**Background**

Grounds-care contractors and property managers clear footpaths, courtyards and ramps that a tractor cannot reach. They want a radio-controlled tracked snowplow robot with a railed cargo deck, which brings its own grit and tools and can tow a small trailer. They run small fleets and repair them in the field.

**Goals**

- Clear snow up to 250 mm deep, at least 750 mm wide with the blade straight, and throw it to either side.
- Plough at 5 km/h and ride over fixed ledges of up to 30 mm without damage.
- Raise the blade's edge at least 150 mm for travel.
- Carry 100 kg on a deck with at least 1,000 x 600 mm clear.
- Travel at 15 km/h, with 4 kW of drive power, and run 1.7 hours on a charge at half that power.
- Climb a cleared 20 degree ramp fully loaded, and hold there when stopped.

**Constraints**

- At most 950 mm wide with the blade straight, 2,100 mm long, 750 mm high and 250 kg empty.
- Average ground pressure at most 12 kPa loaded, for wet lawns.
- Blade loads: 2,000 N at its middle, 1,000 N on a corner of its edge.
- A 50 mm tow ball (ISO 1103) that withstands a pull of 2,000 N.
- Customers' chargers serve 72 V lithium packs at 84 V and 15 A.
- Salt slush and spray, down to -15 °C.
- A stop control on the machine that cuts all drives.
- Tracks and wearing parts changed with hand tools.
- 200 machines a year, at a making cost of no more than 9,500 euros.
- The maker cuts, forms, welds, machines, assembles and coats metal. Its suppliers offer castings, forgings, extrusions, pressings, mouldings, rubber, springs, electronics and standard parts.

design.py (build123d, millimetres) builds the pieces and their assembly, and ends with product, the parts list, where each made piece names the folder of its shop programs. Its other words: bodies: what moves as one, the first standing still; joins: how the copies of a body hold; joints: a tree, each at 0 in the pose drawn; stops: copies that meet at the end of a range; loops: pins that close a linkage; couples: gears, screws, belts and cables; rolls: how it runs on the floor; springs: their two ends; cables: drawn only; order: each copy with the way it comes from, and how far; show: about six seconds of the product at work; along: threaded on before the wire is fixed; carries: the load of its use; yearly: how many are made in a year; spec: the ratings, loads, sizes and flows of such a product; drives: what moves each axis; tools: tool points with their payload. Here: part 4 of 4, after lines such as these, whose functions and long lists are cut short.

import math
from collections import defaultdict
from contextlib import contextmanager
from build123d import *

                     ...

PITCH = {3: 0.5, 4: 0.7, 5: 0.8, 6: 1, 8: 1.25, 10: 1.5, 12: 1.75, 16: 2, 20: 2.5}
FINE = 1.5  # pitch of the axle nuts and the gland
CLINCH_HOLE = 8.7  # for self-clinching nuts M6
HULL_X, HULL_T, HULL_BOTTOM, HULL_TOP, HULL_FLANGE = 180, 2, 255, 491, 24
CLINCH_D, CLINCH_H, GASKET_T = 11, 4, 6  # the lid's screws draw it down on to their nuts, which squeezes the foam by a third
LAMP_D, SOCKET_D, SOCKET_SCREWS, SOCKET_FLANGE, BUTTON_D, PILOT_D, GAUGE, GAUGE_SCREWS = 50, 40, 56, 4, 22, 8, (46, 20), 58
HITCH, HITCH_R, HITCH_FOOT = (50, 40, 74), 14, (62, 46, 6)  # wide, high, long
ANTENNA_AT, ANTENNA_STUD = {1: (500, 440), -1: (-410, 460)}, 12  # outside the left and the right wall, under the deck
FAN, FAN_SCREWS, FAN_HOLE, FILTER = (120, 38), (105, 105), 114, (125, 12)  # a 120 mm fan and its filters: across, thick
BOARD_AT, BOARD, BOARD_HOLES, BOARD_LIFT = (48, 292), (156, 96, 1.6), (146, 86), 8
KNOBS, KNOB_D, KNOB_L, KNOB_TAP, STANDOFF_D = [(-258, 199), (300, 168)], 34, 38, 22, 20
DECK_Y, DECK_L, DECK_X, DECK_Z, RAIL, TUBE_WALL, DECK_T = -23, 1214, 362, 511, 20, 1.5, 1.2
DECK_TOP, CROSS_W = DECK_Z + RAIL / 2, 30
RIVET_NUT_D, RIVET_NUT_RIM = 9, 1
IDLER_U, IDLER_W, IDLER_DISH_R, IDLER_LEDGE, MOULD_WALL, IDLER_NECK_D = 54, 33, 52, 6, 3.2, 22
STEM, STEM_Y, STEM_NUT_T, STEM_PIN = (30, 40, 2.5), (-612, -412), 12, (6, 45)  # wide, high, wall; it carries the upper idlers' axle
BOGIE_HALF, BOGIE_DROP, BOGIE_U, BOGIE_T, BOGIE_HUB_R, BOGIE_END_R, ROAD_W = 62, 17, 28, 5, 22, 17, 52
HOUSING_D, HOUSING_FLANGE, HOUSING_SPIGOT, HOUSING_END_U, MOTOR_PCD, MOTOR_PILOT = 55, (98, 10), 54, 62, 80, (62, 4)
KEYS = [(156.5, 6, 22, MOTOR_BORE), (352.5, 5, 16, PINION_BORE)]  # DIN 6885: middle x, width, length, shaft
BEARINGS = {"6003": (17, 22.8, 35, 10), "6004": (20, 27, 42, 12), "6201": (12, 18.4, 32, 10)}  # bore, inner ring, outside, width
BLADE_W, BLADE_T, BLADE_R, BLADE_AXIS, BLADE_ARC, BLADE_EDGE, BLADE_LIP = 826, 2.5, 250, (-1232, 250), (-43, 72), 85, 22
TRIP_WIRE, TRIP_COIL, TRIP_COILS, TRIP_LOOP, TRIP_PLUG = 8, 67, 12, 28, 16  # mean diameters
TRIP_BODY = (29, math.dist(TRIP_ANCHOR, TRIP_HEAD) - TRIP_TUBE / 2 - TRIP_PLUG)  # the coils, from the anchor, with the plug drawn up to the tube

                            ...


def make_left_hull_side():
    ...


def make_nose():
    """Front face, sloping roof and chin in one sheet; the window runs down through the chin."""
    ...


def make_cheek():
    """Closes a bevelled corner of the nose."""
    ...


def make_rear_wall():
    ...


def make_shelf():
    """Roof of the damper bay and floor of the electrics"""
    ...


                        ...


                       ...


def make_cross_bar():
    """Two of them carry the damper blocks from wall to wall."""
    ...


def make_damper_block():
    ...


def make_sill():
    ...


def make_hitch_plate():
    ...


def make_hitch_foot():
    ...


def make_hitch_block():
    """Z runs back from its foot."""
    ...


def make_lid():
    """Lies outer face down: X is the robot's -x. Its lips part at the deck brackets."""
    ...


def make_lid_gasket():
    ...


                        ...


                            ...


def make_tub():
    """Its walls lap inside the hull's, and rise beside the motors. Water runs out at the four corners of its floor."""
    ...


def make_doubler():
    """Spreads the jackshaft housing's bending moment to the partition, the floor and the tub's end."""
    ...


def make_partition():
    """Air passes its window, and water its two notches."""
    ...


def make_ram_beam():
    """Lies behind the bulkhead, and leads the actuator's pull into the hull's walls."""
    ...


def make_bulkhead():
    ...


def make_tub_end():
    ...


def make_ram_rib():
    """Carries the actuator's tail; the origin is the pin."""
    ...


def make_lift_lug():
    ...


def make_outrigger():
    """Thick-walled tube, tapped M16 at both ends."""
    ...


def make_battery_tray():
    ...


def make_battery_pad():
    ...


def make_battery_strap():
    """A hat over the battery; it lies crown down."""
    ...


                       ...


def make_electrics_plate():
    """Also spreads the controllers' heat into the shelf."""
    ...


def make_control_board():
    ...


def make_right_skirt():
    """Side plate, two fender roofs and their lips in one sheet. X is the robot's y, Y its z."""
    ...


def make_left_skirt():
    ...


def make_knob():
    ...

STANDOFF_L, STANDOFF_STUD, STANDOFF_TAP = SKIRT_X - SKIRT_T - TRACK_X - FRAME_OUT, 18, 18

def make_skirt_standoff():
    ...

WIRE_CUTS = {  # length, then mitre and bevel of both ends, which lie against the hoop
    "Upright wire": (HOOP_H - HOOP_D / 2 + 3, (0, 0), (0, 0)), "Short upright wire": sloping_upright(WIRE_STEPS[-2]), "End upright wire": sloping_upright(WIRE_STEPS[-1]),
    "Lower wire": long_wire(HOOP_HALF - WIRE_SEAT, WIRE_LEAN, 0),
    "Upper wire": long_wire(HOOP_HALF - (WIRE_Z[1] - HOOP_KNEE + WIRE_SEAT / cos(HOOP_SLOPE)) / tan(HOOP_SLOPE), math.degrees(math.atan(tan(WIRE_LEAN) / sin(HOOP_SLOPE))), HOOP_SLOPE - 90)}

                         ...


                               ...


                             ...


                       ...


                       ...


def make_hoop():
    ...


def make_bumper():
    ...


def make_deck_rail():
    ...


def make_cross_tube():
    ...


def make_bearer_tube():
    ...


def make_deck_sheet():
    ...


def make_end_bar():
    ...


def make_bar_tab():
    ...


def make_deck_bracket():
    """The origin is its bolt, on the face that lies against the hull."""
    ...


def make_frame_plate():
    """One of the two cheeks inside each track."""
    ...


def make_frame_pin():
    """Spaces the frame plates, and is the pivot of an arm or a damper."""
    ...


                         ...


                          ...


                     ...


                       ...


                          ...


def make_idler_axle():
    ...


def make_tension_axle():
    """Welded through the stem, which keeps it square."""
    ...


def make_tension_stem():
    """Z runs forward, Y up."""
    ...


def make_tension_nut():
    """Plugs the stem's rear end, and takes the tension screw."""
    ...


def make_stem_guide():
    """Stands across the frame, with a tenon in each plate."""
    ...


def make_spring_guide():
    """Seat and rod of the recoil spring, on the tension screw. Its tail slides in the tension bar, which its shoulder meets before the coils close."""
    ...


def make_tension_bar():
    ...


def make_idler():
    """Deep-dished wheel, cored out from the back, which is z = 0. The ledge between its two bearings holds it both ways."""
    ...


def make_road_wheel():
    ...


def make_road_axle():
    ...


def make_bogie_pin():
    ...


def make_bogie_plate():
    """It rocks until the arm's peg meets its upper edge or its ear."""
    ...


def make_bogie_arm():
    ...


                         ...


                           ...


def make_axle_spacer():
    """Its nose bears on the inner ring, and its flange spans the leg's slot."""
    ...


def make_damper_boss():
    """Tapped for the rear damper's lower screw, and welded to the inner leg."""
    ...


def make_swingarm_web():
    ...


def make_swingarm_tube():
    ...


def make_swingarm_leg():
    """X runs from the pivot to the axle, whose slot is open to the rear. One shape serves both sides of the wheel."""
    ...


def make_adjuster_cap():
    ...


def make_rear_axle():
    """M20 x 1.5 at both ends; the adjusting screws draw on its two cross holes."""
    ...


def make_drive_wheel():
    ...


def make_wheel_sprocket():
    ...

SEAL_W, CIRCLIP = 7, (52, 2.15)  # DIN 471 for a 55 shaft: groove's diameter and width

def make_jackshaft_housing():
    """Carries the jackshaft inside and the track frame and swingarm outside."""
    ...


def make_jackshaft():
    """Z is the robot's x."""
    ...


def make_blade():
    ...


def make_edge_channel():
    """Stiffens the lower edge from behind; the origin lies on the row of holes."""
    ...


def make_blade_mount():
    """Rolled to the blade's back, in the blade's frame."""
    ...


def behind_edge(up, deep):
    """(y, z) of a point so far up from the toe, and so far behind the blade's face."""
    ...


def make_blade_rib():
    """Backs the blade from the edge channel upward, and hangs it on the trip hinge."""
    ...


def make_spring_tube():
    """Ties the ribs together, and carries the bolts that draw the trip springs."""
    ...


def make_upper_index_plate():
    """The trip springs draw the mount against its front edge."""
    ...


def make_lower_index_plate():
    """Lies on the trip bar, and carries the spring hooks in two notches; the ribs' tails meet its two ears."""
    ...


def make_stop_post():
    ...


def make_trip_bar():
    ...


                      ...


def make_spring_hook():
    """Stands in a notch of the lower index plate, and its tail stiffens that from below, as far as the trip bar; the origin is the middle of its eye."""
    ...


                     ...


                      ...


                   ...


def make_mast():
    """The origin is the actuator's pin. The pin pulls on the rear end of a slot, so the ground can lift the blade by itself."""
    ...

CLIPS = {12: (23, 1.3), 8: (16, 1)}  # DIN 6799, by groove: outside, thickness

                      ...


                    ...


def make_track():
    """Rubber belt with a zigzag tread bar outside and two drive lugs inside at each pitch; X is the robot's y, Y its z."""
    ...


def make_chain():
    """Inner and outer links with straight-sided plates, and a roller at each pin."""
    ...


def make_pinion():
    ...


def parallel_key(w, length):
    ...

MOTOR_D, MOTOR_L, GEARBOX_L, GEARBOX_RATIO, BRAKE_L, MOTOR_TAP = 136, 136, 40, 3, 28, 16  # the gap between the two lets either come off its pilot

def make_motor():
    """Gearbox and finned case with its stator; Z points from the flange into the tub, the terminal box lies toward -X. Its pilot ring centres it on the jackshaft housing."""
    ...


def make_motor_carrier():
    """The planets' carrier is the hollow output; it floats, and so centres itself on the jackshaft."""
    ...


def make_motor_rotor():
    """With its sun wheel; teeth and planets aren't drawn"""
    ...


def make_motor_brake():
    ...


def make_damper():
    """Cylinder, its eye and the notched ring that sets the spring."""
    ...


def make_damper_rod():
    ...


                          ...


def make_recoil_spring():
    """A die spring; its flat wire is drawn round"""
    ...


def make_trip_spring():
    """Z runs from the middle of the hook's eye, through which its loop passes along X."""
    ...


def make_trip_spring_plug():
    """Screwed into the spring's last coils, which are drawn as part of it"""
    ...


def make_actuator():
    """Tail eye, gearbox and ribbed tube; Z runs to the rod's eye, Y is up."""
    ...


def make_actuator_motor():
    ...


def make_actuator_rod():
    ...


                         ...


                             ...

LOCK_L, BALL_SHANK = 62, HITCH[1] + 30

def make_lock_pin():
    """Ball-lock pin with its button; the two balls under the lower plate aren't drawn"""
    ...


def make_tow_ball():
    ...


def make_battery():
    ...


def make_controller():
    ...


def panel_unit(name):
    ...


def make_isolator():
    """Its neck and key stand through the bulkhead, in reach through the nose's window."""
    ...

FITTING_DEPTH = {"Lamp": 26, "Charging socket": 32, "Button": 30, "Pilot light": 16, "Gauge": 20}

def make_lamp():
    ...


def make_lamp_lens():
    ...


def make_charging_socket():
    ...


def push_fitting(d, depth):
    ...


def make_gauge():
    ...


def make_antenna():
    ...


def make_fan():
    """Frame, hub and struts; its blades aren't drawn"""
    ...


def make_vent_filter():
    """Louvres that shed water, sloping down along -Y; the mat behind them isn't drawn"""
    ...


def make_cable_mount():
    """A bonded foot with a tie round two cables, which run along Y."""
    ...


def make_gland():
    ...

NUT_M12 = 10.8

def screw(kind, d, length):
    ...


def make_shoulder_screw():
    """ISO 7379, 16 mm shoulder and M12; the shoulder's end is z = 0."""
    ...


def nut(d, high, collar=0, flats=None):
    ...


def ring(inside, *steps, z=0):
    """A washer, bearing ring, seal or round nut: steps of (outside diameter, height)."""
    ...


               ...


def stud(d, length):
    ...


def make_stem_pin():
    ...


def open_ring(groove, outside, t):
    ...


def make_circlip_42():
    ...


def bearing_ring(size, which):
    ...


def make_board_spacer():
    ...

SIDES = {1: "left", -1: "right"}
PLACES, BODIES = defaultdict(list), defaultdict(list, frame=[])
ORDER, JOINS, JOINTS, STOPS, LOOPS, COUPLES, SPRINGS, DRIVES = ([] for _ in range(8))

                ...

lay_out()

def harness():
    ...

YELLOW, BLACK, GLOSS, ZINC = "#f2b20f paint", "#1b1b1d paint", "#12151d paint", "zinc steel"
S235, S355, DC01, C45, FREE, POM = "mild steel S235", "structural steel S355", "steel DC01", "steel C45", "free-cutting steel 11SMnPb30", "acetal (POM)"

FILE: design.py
MADE = {
    (S235, YELLOW): ["Left hull side", "Right hull side", "Nose", "Cheek", "Rear wall", "Shelf", "Cross bar", "Damper block", "Sill", "Hitch plate", "Front ledge", "Rear ledge", "Deck bracket", "Deck rail", "Cross tube", "Bearer tube", "Bumper", "Hoop", "Bar tab",
                     *WIRE_CUTS, "Push arm", "Push beam", "Tongue", "Mast", "Blade mount", "Upper index plate", "Lower index plate", "Stop post", "Trip bar", "Spring hook", "Spring tube"],
    (DC01, YELLOW): ["Lid", "Left skirt", "Right skirt", "Deck sheet"],
    (S235, BLACK): ["Tub", "Bulkhead", "Tub end", "Partition", "Doubler", "Ram beam", "Outrigger", "Ram rib", "Lift lug", "Hitch block", "Hitch foot", "Bogie plate", "Swingarm hub", "Swingarm web", "Swingarm tube", "Swingarm leg", "Damper boss"],
    (S355, GLOSS): ["Blade", "Edge channel"],
    (S235, GLOSS): ["Blade rib"],
    (S355, ZINC): ["Tension axle"],
    (DC01, ZINC): ["Battery tray", "Battery strap"],
    (S235, ZINC): ["Adjuster cap", "Tension bar", "Tension stem", "Tension nut", "Frame spacer", "Bearing spacer", "Axle spacer"],
    (C45, ZINC): ["Frame pin", "Idler axle", "Road axle", "Bogie pin", "Rear axle", "Wheel sprocket", "Pivot pin", "Ram pin", "Jackshaft"],
    (FREE, ZINC): ["Skirt standoff", "Spring guide", "Trip bush"],
    ("aluminium 5052-H32", BLACK): ["Frame plate"],
    ("aluminium 5052-H32", "aluminium"): ["Electrics plate"],
    ("aluminium 6061-T6", "#2a2a2c anodised aluminium"): ["Jackshaft housing"],
    ("aluminium 6061-T6", YELLOW): ["End bar"],
    ("aluminium A356", BLACK): ["Bogie arm", "Drive wheel"],
    ("PBT-GF30", "#1f2022 plastic"): ["Idler", "Road wheel"],  # it doesn't swell in slush, so the bearings stay tight
    (POM, "#1b1b1d plastic"): ["Knob", "Arm bush", "Bogie bush", "Stem guide", "Damper spacer"],
    ("foam", "black rubber"): ["Lid gasket", "Bulkhead gasket", "Rear gasket", "Battery pad"],  # closed-cell EPDM
    ("FR4", "green plastic"): ["Control board"],
}


def thread(d, z0, z1, male=False, point=(0, 0), pitch=None):
    return {"male": male, "d": d, "pitch": pitch or PITCH[d], "from": [*point, z0], "to": [*point, z1]}


def unit(name, finish, grams, material="steel", threads=()):
    return {"bought": name, "finish": finish, "material": material, "grams": grams, **({"threads": list(threads)} if threads else {})}


MOTOR = "planetary gearmotor 3:1, permanent-magnet 72 V 2 kW 3500 rpm, hollow output, with Hall sensors, thermistor and 24 V spring brake"
DAMPER = "coil-over hydraulic damper 195 x 40, spring 16 N/mm with 3 mm of preload"
TRIP_SPRING = "extension spring 8 x 75, chrome-silicon steel FDSiCr, 11.3 N/mm, 350 N initial tension, drawn out 32 mm as fitted, with a loop and an M10 plug"
ACTUATOR = "linear actuator 24 V 5 A 2 kN, stroke 75, self-locking, with limit switches, IP65"
LAMP = "round LED lamp 24 V 10 W, IP67 as mounted"
ROLLER = "chain tension roller 40 x 16 on sealed ball bearings, bore 12"
BOUGHT = {
    "Track": unit("rubber track 180 x 71.4 x 38, fabric-reinforced", "#202123 rubber", 7000, "rubber"),
    "Chain": unit("roller chain 06B-1, 92 links", "steel", 360),
    "Chain roller": unit(ROLLER, "#1b1b1d plastic", 50, "PA6"), "Chain roller hub": unit(ROLLER, "steel", 25),
    "Lock pin": unit("ball-lock pin 16 x 55", "stainless steel", 140, "stainless steel 304"),
    "Pinion": unit("sprocket 06B-1, 14 teeth, bore 16 with keyway", "blackened steel", 110),
    "Motor": unit(MOTOR, "#2a2a2c paint", 4900, "aluminium", [thread(8, 0, MOTOR_TAP, point=polar((0, 0), MOTOR_PCD / 2, 45 + 90 * k)) for k in range(4)]),
    "Motor rotor": unit(MOTOR, "steel", 1500), "Motor carrier": unit(MOTOR, "steel", 700), "Motor brake": unit(MOTOR, ZINC, 1100),
    "Trip spring": unit(TRIP_SPRING, "black paint", 1040, "spring steel"), "Trip spring plug": unit(TRIP_SPRING, "black paint", 540, threads=[thread(10, TRIP_BODY[1] + TRIP_PLUG, TRIP_BODY[1])]),
    "Recoil spring": unit("die spring ISO 10243 40 x 76, light load, 63 N/mm, free length 76", "green paint", 160, "spring steel"),
    "Swingarm bush": unit("flanged plain bush ISO 3547 55 x 60 x 30, steel-backed PTFE", "steel", 115),
    "Fan": unit("fan 120 x 38, 24 V 8 W, 200 m3/h, IP55, with thermostat", "black plastic", 280, "PBT-GF30"),
    "Vent filter": unit("filter for a 120 mm fan, IP54, with gasket and a clip-off louvre over its mat", "black plastic", 90, "ABS", [thread(4, 0, FILTER[1], point=p) for p in corners((0, 0), FAN_SCREWS)]),
    "Damper": unit(DAMPER, "#26262a paint", 230, "aluminium"), "Damper rod": unit(DAMPER, "chrome", 160), "Damper spring": unit(DAMPER, "black paint", 170, "spring steel"),
    "Actuator": unit(ACTUATOR, "aluminium", 700, "aluminium"), "Actuator motor": unit(ACTUATOR, "dark grey paint", 450), "Actuator rod": unit(ACTUATOR, "stainless steel", 350, "stainless steel 304"),
    "Tow ball": unit("tow ball 50 mm, M20 shank", "chrome", 850, threads=[thread(20, -BALL_SHANK, -HITCH[1] + 6, True)]),
    "Battery": unit("lithium battery pack 72 V 45 Ah with BMS protection and thermistor", "#27477d paint", 20000, "aluminium"),
    "Motor controller": unit("motor controller 72 V, 35 A rated and 100 A peak, for a permanent-magnet motor, IP66", "aluminium", 1400, "aluminium"),
    "Isolator": unit("battery isolator switch 96 V 200 A, IP67, with panel gasket", "black plastic", 180, "PBT-GF30", [thread(BUTTON_D, 0, 12, True, pitch=1)]),
    "Fuse": unit("fuse 125 A 125 V DC in a covered holder", "black plastic", 90, "PBT-GF30"),
    "Control fuse": unit("fuse 10 A 125 V DC in a covered holder", "black plastic", 30, "PBT-GF30"),
    "Cable mount": unit("cable tie with its mount 28 x 28, to be bonded", "black plastic", 4, "PA6"),
    "Contactor": unit("contactor 120 V DC 200 A, 24 V coil, with precharge resistor", "black plastic", 430, "PBT-GF30"),
    "Receiver": unit("radio receiver 2.4 GHz 5 V, SBUS, with two antenna inputs and failsafe", "dark grey plastic", 20, "ABS"),
    "Converter": unit("DC-DC converter 72 V to 24 V 15 A, fused, with enable input", "aluminium", 380, "aluminium"),
    "Antenna": unit("dome antenna 2.4 GHz, IP67, with panel gasket", "black plastic", 30, "ABS", [thread(ANTENNA_STUD, -10, 0, True, pitch=1)]),
    "Antenna nut": unit("panel nut M12x1", "nickel", 3, "brass", [thread(ANTENNA_STUD, 0, 3, pitch=1)]),
    "Lamp": unit(LAMP, "black plastic", 90, "aluminium", [thread(LAMP_D, -FITTING_DEPTH["Lamp"], 0, True, pitch=FINE)]), "Lamp lens": unit(LAMP, "chrome", 10, "PC"),
    "Lamp nut": unit("ring nut M50x1.5", "black plastic", 10, "PA6", [thread(LAMP_D, 0, 6, pitch=FINE)]),
    "Charging socket": unit("charging socket 84 V 15 A, IP67, with sealing cap and panel gasket", "black plastic", 60, "PA6"),
    "Power button": unit("latching push button switch 22 mm, 1 NO, IP67, with panel gasket", "stainless steel", 35, "stainless steel 304", [thread(BUTTON_D, -20, 0, True, pitch=1)]),
    "Stop button": unit("latching stop button switch 22 mm, 1 NC, 24 V 10 A, IP67, with panel gasket", "stainless steel", 35, "stainless steel 304", [thread(BUTTON_D, -20, 0, True, pitch=1)]),
    "Button nut": unit("panel nut M22x1", "nickel", 5, "brass", [thread(BUTTON_D, 0, 3, pitch=1)]),
    "Pilot light": unit("LED pilot light 8 mm 24 V, IP67, with panel gasket", "chrome", 6, "brass", [thread(PILOT_D, -12, 0, True, pitch=0.75)]),
    "Pilot nut": unit("panel nut M8x0.75", "nickel", 1, "brass", [thread(PILOT_D, 0, 2.5, pitch=0.75)]),
    "Battery gauge": unit("LCD battery gauge 72 V, IP65, with panel gasket", "#26382c plastic", 30, "ABS", [thread(3, -HULL_T, -HULL_T - 6, point=(s * GAUGE_SCREWS / 2, 0)) for s in SIDES]),
    "Board spacer": unit("spacer M3 x 8, male and female", "brass", 2, "brass", [thread(3, -4, 0, True), thread(3, BOARD_LIFT, 2)]),
    "Shaft seal": unit("shaft seal 20 x 42 x 7, NBR", "black rubber", 9, "rubber NBR"),
    "Motor key": unit("parallel key DIN 6885 A 6x6x22", "steel", 6), "Pinion key": unit("parallel key DIN 6885 A 5x5x16", "steel", 3),
    "Circlip 55": {**unit("circlip DIN 471 55x2", "blackened steel", 11, "spring steel"), "flexible": True},
    "Circlip 42": {**unit("circlip DIN 472 42x1.75", "blackened steel", 5, "spring steel"), "flexible": True},
    "Shoulder screw": unit("shoulder screw ISO 7379 16x25 M12", ZINC, 90, threads=[thread(12, -18, 0, True)]),
    "Wheel spacer": unit("spacer ring 12.2x18x2", ZINC, 2), "Idler spacer": unit("spacer ring 17.2x22x6", ZINC, 7),
    "Stem pin": unit("spring pin ISO 8752 6x45", ZINC, 6, "spring steel"),
    "Rivet nut M6": unit("rivet nut M6", ZINC, 4, threads=[thread(6, -6, -14)]),
    "Thick washer M8": unit("washer DIN 7349 8.4x21x4", ZINC, 9), "Large washer M6": unit("washer DIN 440 6.6x22x2", ZINC, 5), "Blade washer": unit("washer DIN 440 11x36x3", "stainless steel", 21, "stainless steel 304"),
    **{name: {"bought": size} for name, size in {
        "Cable gland": "GLAND M16", "Clinch nut M6": "CLINCH M6", "Axle nut": "ISO4035 M20x1.5", "Adjuster stud": "ROD M6x70", "Bracket washer": "ISO7089 M6", "E-clip 12": "DIN6799 12", "E-clip 8": "DIN6799 8",
        **{f"Bearing {size} {which}": f"BEARING {size}" for size in BEARINGS for which in ("inner", "outer")}}.items()},
    **{name: {"bought": f"{norm} {name.split()[-1]}"} for name in PLACES
       for kind, norm in {"Cap screw": "ISO4762", "Button screw": "ISO7380", "Bolt": "ISO4017", "Lock nut": "ISO10511", "Nut": "ISO4032", "Washer": "ISO7089"}.items() if name.startswith(kind + " M")},
}
BOUGHT["Bolt M6x20"]["finish"] = BOUGHT["Bracket washer"]["finish"] = "blackened steel"
THREADS = {  # where two made pieces screw together, and the tension screw's nut
    "Skirt standoff": [thread(8, STANDOFF_L + 2, STANDOFF_L + STANDOFF_STUD, True), thread(8, 0, STANDOFF_TAP)], "Knob": [thread(8, 0, KNOB_TAP)],
    "Tension nut": [thread(12, 0, STEM_NUT_T)],
}


def folder(name): return name.lower().replace(" ", "_")
def placed(name, piece): return [place * piece for place in PLACES[name]]


if __name__ == "__main__":
    assembly = Compound(children=[
        *placed("Tub", make_tub()),  # Tub
        *placed("Bulkhead", make_bulkhead()),  # Bulkhead
        *placed("Partition", make_partition()),  # Partition
        *placed("Tub end", make_tub_end()),  # Tub end
        *placed("Outrigger", make_outrigger()),  # Outrigger
        *placed("Doubler", make_doubler()),  # Doubler
        *placed("Ram beam", make_ram_beam()),  # Ram beam
        *placed("Ram rib", make_ram_rib()),  # Ram rib
        *placed("Lift lug", make_lift_lug()),  # Lift lug
        *placed("Clinch nut M6", ring(6, (CLINCH_HOLE, 0.9), (CLINCH_D, CLINCH_H), z=-0.9)),  # Clinch nut M6
        *placed("Vent filter", make_vent_filter()),  # Vent filter
        *placed("Fan", make_fan()),  # Fan
        *placed("Cap screw M4x50", screw("ISO4762", 4, 50)),  # Cap screw M4x50
        *placed("Cap screw M4x12", screw("ISO4762", 4, 12)),  # Cap screw M4x12
        *placed("Motor", make_motor()),  # Motor
        *placed("Motor brake", make_motor_brake()),  # Motor brake
        *placed("Motor rotor", make_motor_rotor()),  # Motor rotor
        *placed("Motor carrier", make_motor_carrier()),  # Motor carrier
        *placed("Jackshaft housing", make_jackshaft_housing()),  # Jackshaft housing
        *placed("Bearing 6004 inner", bearing_ring("6004", "inner")),  # Bearing 6004 inner
        *placed("Bearing 6004 outer", bearing_ring("6004", "outer")),  # Bearing 6004 outer
        *placed("Jackshaft", make_jackshaft()),  # Jackshaft
        *placed("Circlip 42", make_circlip_42()),  # Circlip 42
        *placed("Shaft seal", ring(20, (42, SEAL_W))),  # Shaft seal
        *placed("Motor key", parallel_key(*KEYS[0][1:3])),  # Motor key
        *placed("Pinion key", parallel_key(*KEYS[1][1:3])),  # Pinion key
        *placed("Cap screw M8x30", screw("ISO4762", 8, 30)),  # Cap screw M8x30
        *placed("Battery tray", make_battery_tray()),  # Battery tray
        *placed("Battery pad", make_battery_pad()),  # Battery pad
        *placed("Battery", make_battery()),  # Battery
        *placed("Battery strap", make_battery_strap()),  # Battery strap
        *placed("Bolt M6x10", screw("ISO4017", 6, 10)),  # Bolt M6x10
        *placed("Shelf", make_shelf()),  # Shelf
        *placed("Cross bar", make_cross_bar()),  # Cross bar
        *placed("Damper block", make_damper_block()),  # Damper block
        *placed("Left hull side", make_left_hull_side()),  # Left hull side
        *placed("Right hull side", make_right_hull_side()),  # Right hull side
        *placed("Rear wall", make_rear_wall()),  # Rear wall
        *placed("Front ledge", make_front_ledge()),  # Front ledge
        *placed("Rear ledge", make_rear_ledge()),  # Rear ledge
        *placed("Sill", make_sill()),  # Sill
        *placed("Hitch plate", make_hitch_plate()),  # Hitch plate
        *placed("Nose", make_nose()),  # Nose
        *placed("Cheek", make_cheek()),  # Cheek
        *placed("Cable mount", make_cable_mount()),  # Cable mount
        *placed("Deck bracket", make_deck_bracket()),  # Deck bracket
        *placed("Washer M10", washer(10)),  # Washer M10
        *placed("Bolt M10x25", screw("ISO4017", 10, 25)),  # Bolt M10x25
        *placed("Lock nut M10", nut(10, 8.4, 3)),  # Lock nut M10
        *placed("Hitch foot", make_hitch_foot()),  # Hitch foot
        *placed("Hitch block", make_hitch_block()),  # Hitch block
        *placed("Cap screw M10x35", screw("ISO4762", 10, 35)),  # Cap screw M10x35
        *placed("Tow ball", make_tow_ball()),  # Tow ball
        *placed("Washer M20", washer(20)),  # Washer M20
        *placed("Lock nut M20", nut(20, 18, 6)),  # Lock nut M20
        *placed("Electrics plate", make_electrics_plate()),  # Electrics plate
        *placed("Motor controller", make_controller()),  # Motor controller
        *placed("Cap screw M5x8", screw("ISO4762", 5, 8)),  # Cap screw M5x8
        *placed("Fuse", panel_unit("Fuse")),  # Fuse
        *placed("Control fuse", panel_unit("Control fuse")),  # Control fuse
        *placed("Contactor", panel_unit("Contactor")),  # Contactor
        *placed("Receiver", panel_unit("Receiver")),  # Receiver
        *placed("Converter", panel_unit("Converter")),  # Converter
        *placed("Cap screw M4x8", screw("ISO4762", 4, 8)),  # Cap screw M4x8
        *placed("Board spacer", make_board_spacer()),  # Board spacer
        *placed("Control board", make_control_board()),  # Control board
        *placed("Cap screw M3x6", screw("ISO4762", 3, 6)),  # Cap screw M3x6
        *placed("Cap screw M6x12", screw("ISO4762", 6, 12)),  # Cap screw M6x12
        *placed("Lamp", make_lamp()),  # Lamp
        *placed("Lamp lens", make_lamp_lens()),  # Lamp lens
        *placed("Lamp nut", ring(LAMP_D, (60, 6))),  # Lamp nut
        *placed("Charging socket", make_charging_socket()),  # Charging socket
        *placed("Button screw M4x12", screw("ISO7380", 4, 12)),  # Button screw M4x12
        *placed("Lock nut M4", nut(4, 3.2, 1.8)),  # Lock nut M4
        *placed("Power button", push_fitting(BUTTON_D, FITTING_DEPTH["Button"])),  # Power button
        *placed("Button nut", nut(BUTTON_D, 3, flats=26)),  # Button nut
        *placed("Stop button", push_fitting(BUTTON_D, FITTING_DEPTH["Button"])),  # Stop button
        *placed("Pilot light", push_fitting(PILOT_D, FITTING_DEPTH["Pilot light"])),  # Pilot light
        *placed("Pilot nut", nut(PILOT_D, 2.5, flats=11)),  # Pilot nut
        *placed("Battery gauge", make_gauge()),  # Battery gauge
        *placed("Button screw M3x8", screw("ISO7380", 3, 8)),  # Button screw M3x8
        *placed("Isolator", make_isolator()),  # Isolator
        *placed("Cable gland", make_gland()),  # Cable gland
        *placed("Antenna", make_antenna()),  # Antenna
        *placed("Antenna nut", nut(ANTENNA_STUD, 3, flats=16)),  # Antenna nut
        *placed("Frame plate", make_frame_plate()),  # Frame plate
        *placed("Frame pin", make_frame_pin()),  # Frame pin
        *placed("Idler axle", make_idler_axle()),  # Idler axle
        *placed("Tension axle", make_tension_axle()),  # Tension axle
        *placed("Tension stem", make_tension_stem()),  # Tension stem
        *placed("Tension nut", make_tension_nut()),  # Tension nut
        *placed("Stem guide", make_stem_guide()),  # Stem guide
        *placed("Stem pin", make_stem_pin()),  # Stem pin
        *placed("Recoil spring", make_recoil_spring()),  # Recoil spring
        *placed("Spring guide", make_spring_guide()),  # Spring guide
        *placed("Tension bar", make_tension_bar()),  # Tension bar
        *placed("Bolt M12x200", screw("ISO4017", 12, 200)),  # Bolt M12x200

        *placed("Nut M12", nut(12, NUT_M12)),  # Nut M12
        *placed("Damper spacer", make_damper_spacer()),  # Damper spacer
        *placed("Bogie plate", make_bogie_plate()),  # Bogie plate
        *placed("Bogie bush", make_bogie_bush()),  # Bogie bush
        *placed("Road wheel", make_road_wheel()),  # Road wheel
        *placed("Bearing 6201 inner", bearing_ring("6201", "inner")),  # Bearing 6201 inner
        *placed("Bearing 6201 outer", bearing_ring("6201", "outer")),  # Bearing 6201 outer
        *placed("Road axle", make_road_axle()),  # Road axle
        *placed("Wheel spacer", ring(12.2, (18, BOGIE_U - ROAD_W / 2))),  # Wheel spacer
        *placed("Bogie pin", make_bogie_pin()),  # Bogie pin
        *placed("Damper", make_damper()),  # Damper
        *placed("Damper rod", make_damper_rod()),  # Damper rod
        *placed("Damper spring", make_damper_spring()),  # Damper spring
        *placed("Bogie arm", make_bogie_arm()),  # Bogie arm
        *placed("Arm bush", make_arm_bush()),  # Arm bush
        *placed("Frame spacer", make_frame_spacer()),  # Frame spacer
        *placed("Skirt standoff", make_skirt_standoff()),  # Skirt standoff
        *placed("Washer M8", washer(8)),  # Washer M8
        *placed("Bolt M8x20", screw("ISO4017", 8, 20)),  # Bolt M8x20
        *placed("Idler", make_idler()),  # Idler
        *placed("Bearing 6003 inner", bearing_ring("6003", "inner")),  # Bearing 6003 inner
        *placed("Bearing 6003 outer", bearing_ring("6003", "outer")),  # Bearing 6003 outer
        *placed("Idler spacer", ring(17.2, (IDLER_NECK_D, IDLER_LEDGE))),  # Idler spacer
        *placed("Thick washer M8", ring(8.4, (21, 4))),  # Thick washer M8
        *placed("Swingarm hub", make_swingarm_hub()),  # Swingarm hub
        *placed("Swingarm web", make_swingarm_web()),  # Swingarm web
        *placed("Swingarm tube", make_swingarm_tube()),  # Swingarm tube
        *placed("Swingarm leg", make_swingarm_leg()),  # Swingarm leg
        *placed("Damper boss", make_damper_boss()),  # Damper boss
        *placed("Swingarm bush", make_swingarm_bush()),  # Swingarm bush
        *placed("Bolt M12x45", screw("ISO4017", 12, 45)),  # Bolt M12x45
        *placed("Chain roller", make_chain_roller()),  # Chain roller
        *placed("Chain roller hub", make_chain_roller_hub()),  # Chain roller hub
        *placed("Lock nut M12", nut(12, NUT_M12, 3.6)),  # Lock nut M12
        *placed("Washer M16", washer(16)),  # Washer M16
        *placed("Bolt M16x130", screw("ISO4017", 16, 130)),  # Bolt M16x130
        *placed("Circlip 55", open_ring(CIRCLIP[0], 62, 2)),  # Circlip 55
        *placed("Pinion", make_pinion()),  # Pinion
        *placed("Large washer M6", ring(6.6, (22, 2))),  # Large washer M6
        *placed("Cap screw M6x20", screw("ISO4762", 6, 20)),  # Cap screw M6x20
        *placed("Shoulder screw", make_shoulder_screw()),  # Shoulder screw
        *placed("Drive wheel", make_drive_wheel()),  # Drive wheel
        *placed("Bearing spacer", make_bearing_spacer()),  # Bearing spacer
        *placed("Wheel sprocket", make_wheel_sprocket()),  # Wheel sprocket
        *placed("Button screw M8x20", screw("ISO7380", 8, 20)),  # Button screw M8x20
        *placed("Rear axle", make_rear_axle()),  # Rear axle
        *placed("Axle spacer", make_axle_spacer()),  # Axle spacer
        *placed("Adjuster cap", make_adjuster_cap()),  # Adjuster cap
        *placed("Adjuster stud", stud(6, 70)),  # Adjuster stud
        *placed("Washer M6", washer(6)),  # Washer M6
        *placed("Lock nut M6", nut(6, 5.2, 1.8)),  # Lock nut M6
        *placed("Axle nut", nut(20, 10)),  # Axle nut
        *placed("Chain", make_chain()),  # Chain
        *placed("Track", make_track()),  # Track
        *placed("Actuator", make_actuator()),  # Actuator
        *placed("Actuator motor", make_actuator_motor()),  # Actuator motor
        *placed("Actuator rod", make_actuator_rod()),  # Actuator rod
        *placed("Ram pin", make_ram_pin()),  # Ram pin
        *placed("E-clip 8", open_ring(8, *CLIPS[8])),  # E-clip 8
        *placed("Push beam", make_push_beam()),  # Push beam
        *placed("Push arm", make_push_arm()),  # Push arm
        *placed("Tongue", make_tongue()),  # Tongue
        *placed("Mast", make_mast()),  # Mast
        *placed("Pivot pin", make_pivot_pin()),  # Pivot pin
        *placed("E-clip 12", open_ring(12, *CLIPS[12])),  # E-clip 12
        *placed("Blade mount", make_blade_mount()),  # Blade mount
        *placed("Blade rib", make_blade_rib()),  # Blade rib
        *placed("Spring tube", make_spring_tube()),  # Spring tube
        *placed("Trip bar", make_trip_bar()),  # Trip bar
        *placed("Trip bush", make_trip_bush()),  # Trip bush
        *placed("Washer M12", washer(12)),  # Washer M12
        *placed("Bolt M12x30", screw("ISO4017", 12, 30)),  # Bolt M12x30
        *placed("Spring hook", make_spring_hook()),  # Spring hook
        *placed("Trip spring", make_trip_spring()),  # Trip spring
        *placed("Trip spring plug", make_trip_spring_plug()),  # Trip spring plug
        *placed("Bolt M10x70", screw("ISO4017", 10, 70)),  # Bolt M10x70
        *placed("Upper index plate", make_upper_index_plate()),  # Upper index plate
        *placed("Lower index plate", make_lower_index_plate()),  # Lower index plate
        *placed("Stop post", make_stop_post()),  # Stop post
        *placed("Lock pin", make_lock_pin()),  # Lock pin
        *placed("Blade", make_blade()),  # Blade
        *placed("Edge channel", make_edge_channel()),  # Edge channel
        *placed("Blade washer", ring(11, (36, 3))),  # Blade washer
        *placed("Button screw M10x25", screw("ISO7380", 10, 25)),  # Button screw M10x25
        *placed("Lid gasket", make_lid_gasket()),  # Lid gasket
        *placed("Lid", make_lid()),  # Lid
        *placed("Bulkhead gasket", make_bulkhead_gasket()),  # Bulkhead gasket
        *placed("Rear gasket", make_rear_gasket()),  # Rear gasket
        *placed("Button screw M6x10", screw("ISO7380", 6, 10)),  # Button screw M6x10
        *placed("Deck rail", make_deck_rail()),  # Deck rail
        *placed("Bearer tube", make_bearer_tube()),  # Bearer tube
        *placed("Cross tube", make_cross_tube()),  # Cross tube
        *placed("Deck sheet", make_deck_sheet()),  # Deck sheet
        *placed("Bumper", make_bumper()),  # Bumper
        *placed("Upright wire", make_upright_wire()),  # Upright wire
        *placed("Hoop", make_hoop()),  # Hoop
        *placed("Bar tab", make_bar_tab()),  # Bar tab
        *placed("Lower wire", make_lower_wire()),  # Lower wire
        *placed("Upper wire", make_upper_wire()),  # Upper wire
        *placed("Short upright wire", make_short_upright_wire()),  # Short upright wire
        *placed("End upright wire", make_end_upright_wire()),  # End upright wire
        *placed("Rivet nut M6", ring(6, (RIVET_NUT_D, 14), (13, RIVET_NUT_RIM), z=-14)),  # Rivet nut M6
        *placed("Bracket washer", washer(6)),  # Bracket washer
        *placed("Bolt M6x20", screw("ISO4017", 6, 20)),  # Bolt M6x20
        *placed("End bar", make_end_bar()),  # End bar
        *placed("Cap screw M6x25", screw("ISO4762", 6, 25)),  # Cap screw M6x25
        *placed("Left skirt", make_left_skirt()),  # Left skirt
        *placed("Knob", make_knob()),  # Knob
        *placed("Right skirt", make_right_skirt()),  # Right skirt
    ])

product = {
    "name": "Tracked snowplow robot with cargo deck",
    "yearly": 200,
    "pieces": {**{name: {"folder": folder(name), "material": material, "finish": finish, **({"threads": THREADS[name]} if name in THREADS else {})} for (material, finish), names in MADE.items() for name in names}, **BOUGHT},
    "bodies": dict(BODIES),
    "joins": JOINS,
    "joints": JOINTS,
    "stops": STOPS,
    "loops": LOOPS,
    "couples": COUPLES,
    "springs": SPRINGS,
    "drives": DRIVES,
    "tools": [{"on": "Deck sheet-1", "at": [0, DECK_Y, DECK_TOP + DECK_T], "payload_kg": 100}, {"on": "Blade-1", "at": [0, BLADE_AXIS[0] + BLADE_R, BLADE_AXIS[1]], "payload_kg": 20}],
    "carries": [{"on": ["Deck sheet-1"], "newtons": 1000}],
    "rolls": {"along": [0, -1, 0], "wheels": []},  # it runs on its two tracks, which the drive wheels carry round
    # 72 V, 65 A rated, 130 A peak: battery, 125 A fuse, isolator, contactor, both motor controllers, and back to the battery (25 mm2). No pole touches the hull.
    #   Each controller drives its motor by a three-core phase cable, and reads the Hall sensors and the thermistor by a grey one.
    #   The charging socket goes to the pack's own protected charge port (84 V, 15 A). Behind the isolator, a 10 A fuse feeds the converter and the gauge.
    # 24 V, 15 A: the converter, enabled by the power button, supplies the control board, which draws 9.6 A at the most.
    #   Two relays reverse the lift actuator (5 A) behind its own 7.5 A fuse; a transistor starts it softly, and holds its current under 6.5 A by a shunt, also in a stall.
    #   Behind a 2 A fuse lie both lamps (0.4 A each), the pilot light and the fan (0.3 A); behind a 3 A fuse the stop button, both brakes (0.8 A each) and the coils.
    #   The stop button lies in series with the coils of the contactor, both brakes and both relays: pressed, it cuts all three drives and lets the brakes fall in.
    # 5 V, 0.3 A: the board's regulator feeds its processor and the receiver, which takes the better of its two antennas; throttle and direction go to each controller's signal plug.
    # Each thin cable holds all the cores of its unit, and is drawn to one of its terminals; where two cross, one lies over the other
    "cables": harness(),
    "order": ORDER,
    "show": [
        {"move": {"blade lift": -1.4, "blade float.slide": 0}, "seconds": 0.4},
        {"move": {"roll": 700, "left drive": 440, "right drive": 440}, "seconds": 1.8},
        {"move": {"blade lift": 9.5, "blade float.slide": 0}, "seconds": 2.8},
        {"move": {"roll": 0, "left drive": 0, "right drive": 0}, "seconds": 1.6},
    ],
    "spec": {"size": [860, 1838, 680], "grams": 185000, "volts": 72, "watts": 4000, "run_hours": 1.7,
             "loads": [{"on": "Tow ball-1", "newtons": 2000, "way": [0, 1, 0]},  # the pull of both tracks at their peak torque
                       {"on": "Blade-1", "newtons": 2000, "way": [0, 1, 0], "at": [0, BLADE_AXIS[0] + BLADE_R, BLADE_AXIS[1]]},
                       {"on": "Blade-1", "newtons": 1000, "way": [0, 1, 0], "at": numbers((BLADE_W / 2 - 10, *behind_edge(5, 0)))}]},  # a corner of the edge, just before it trips
}
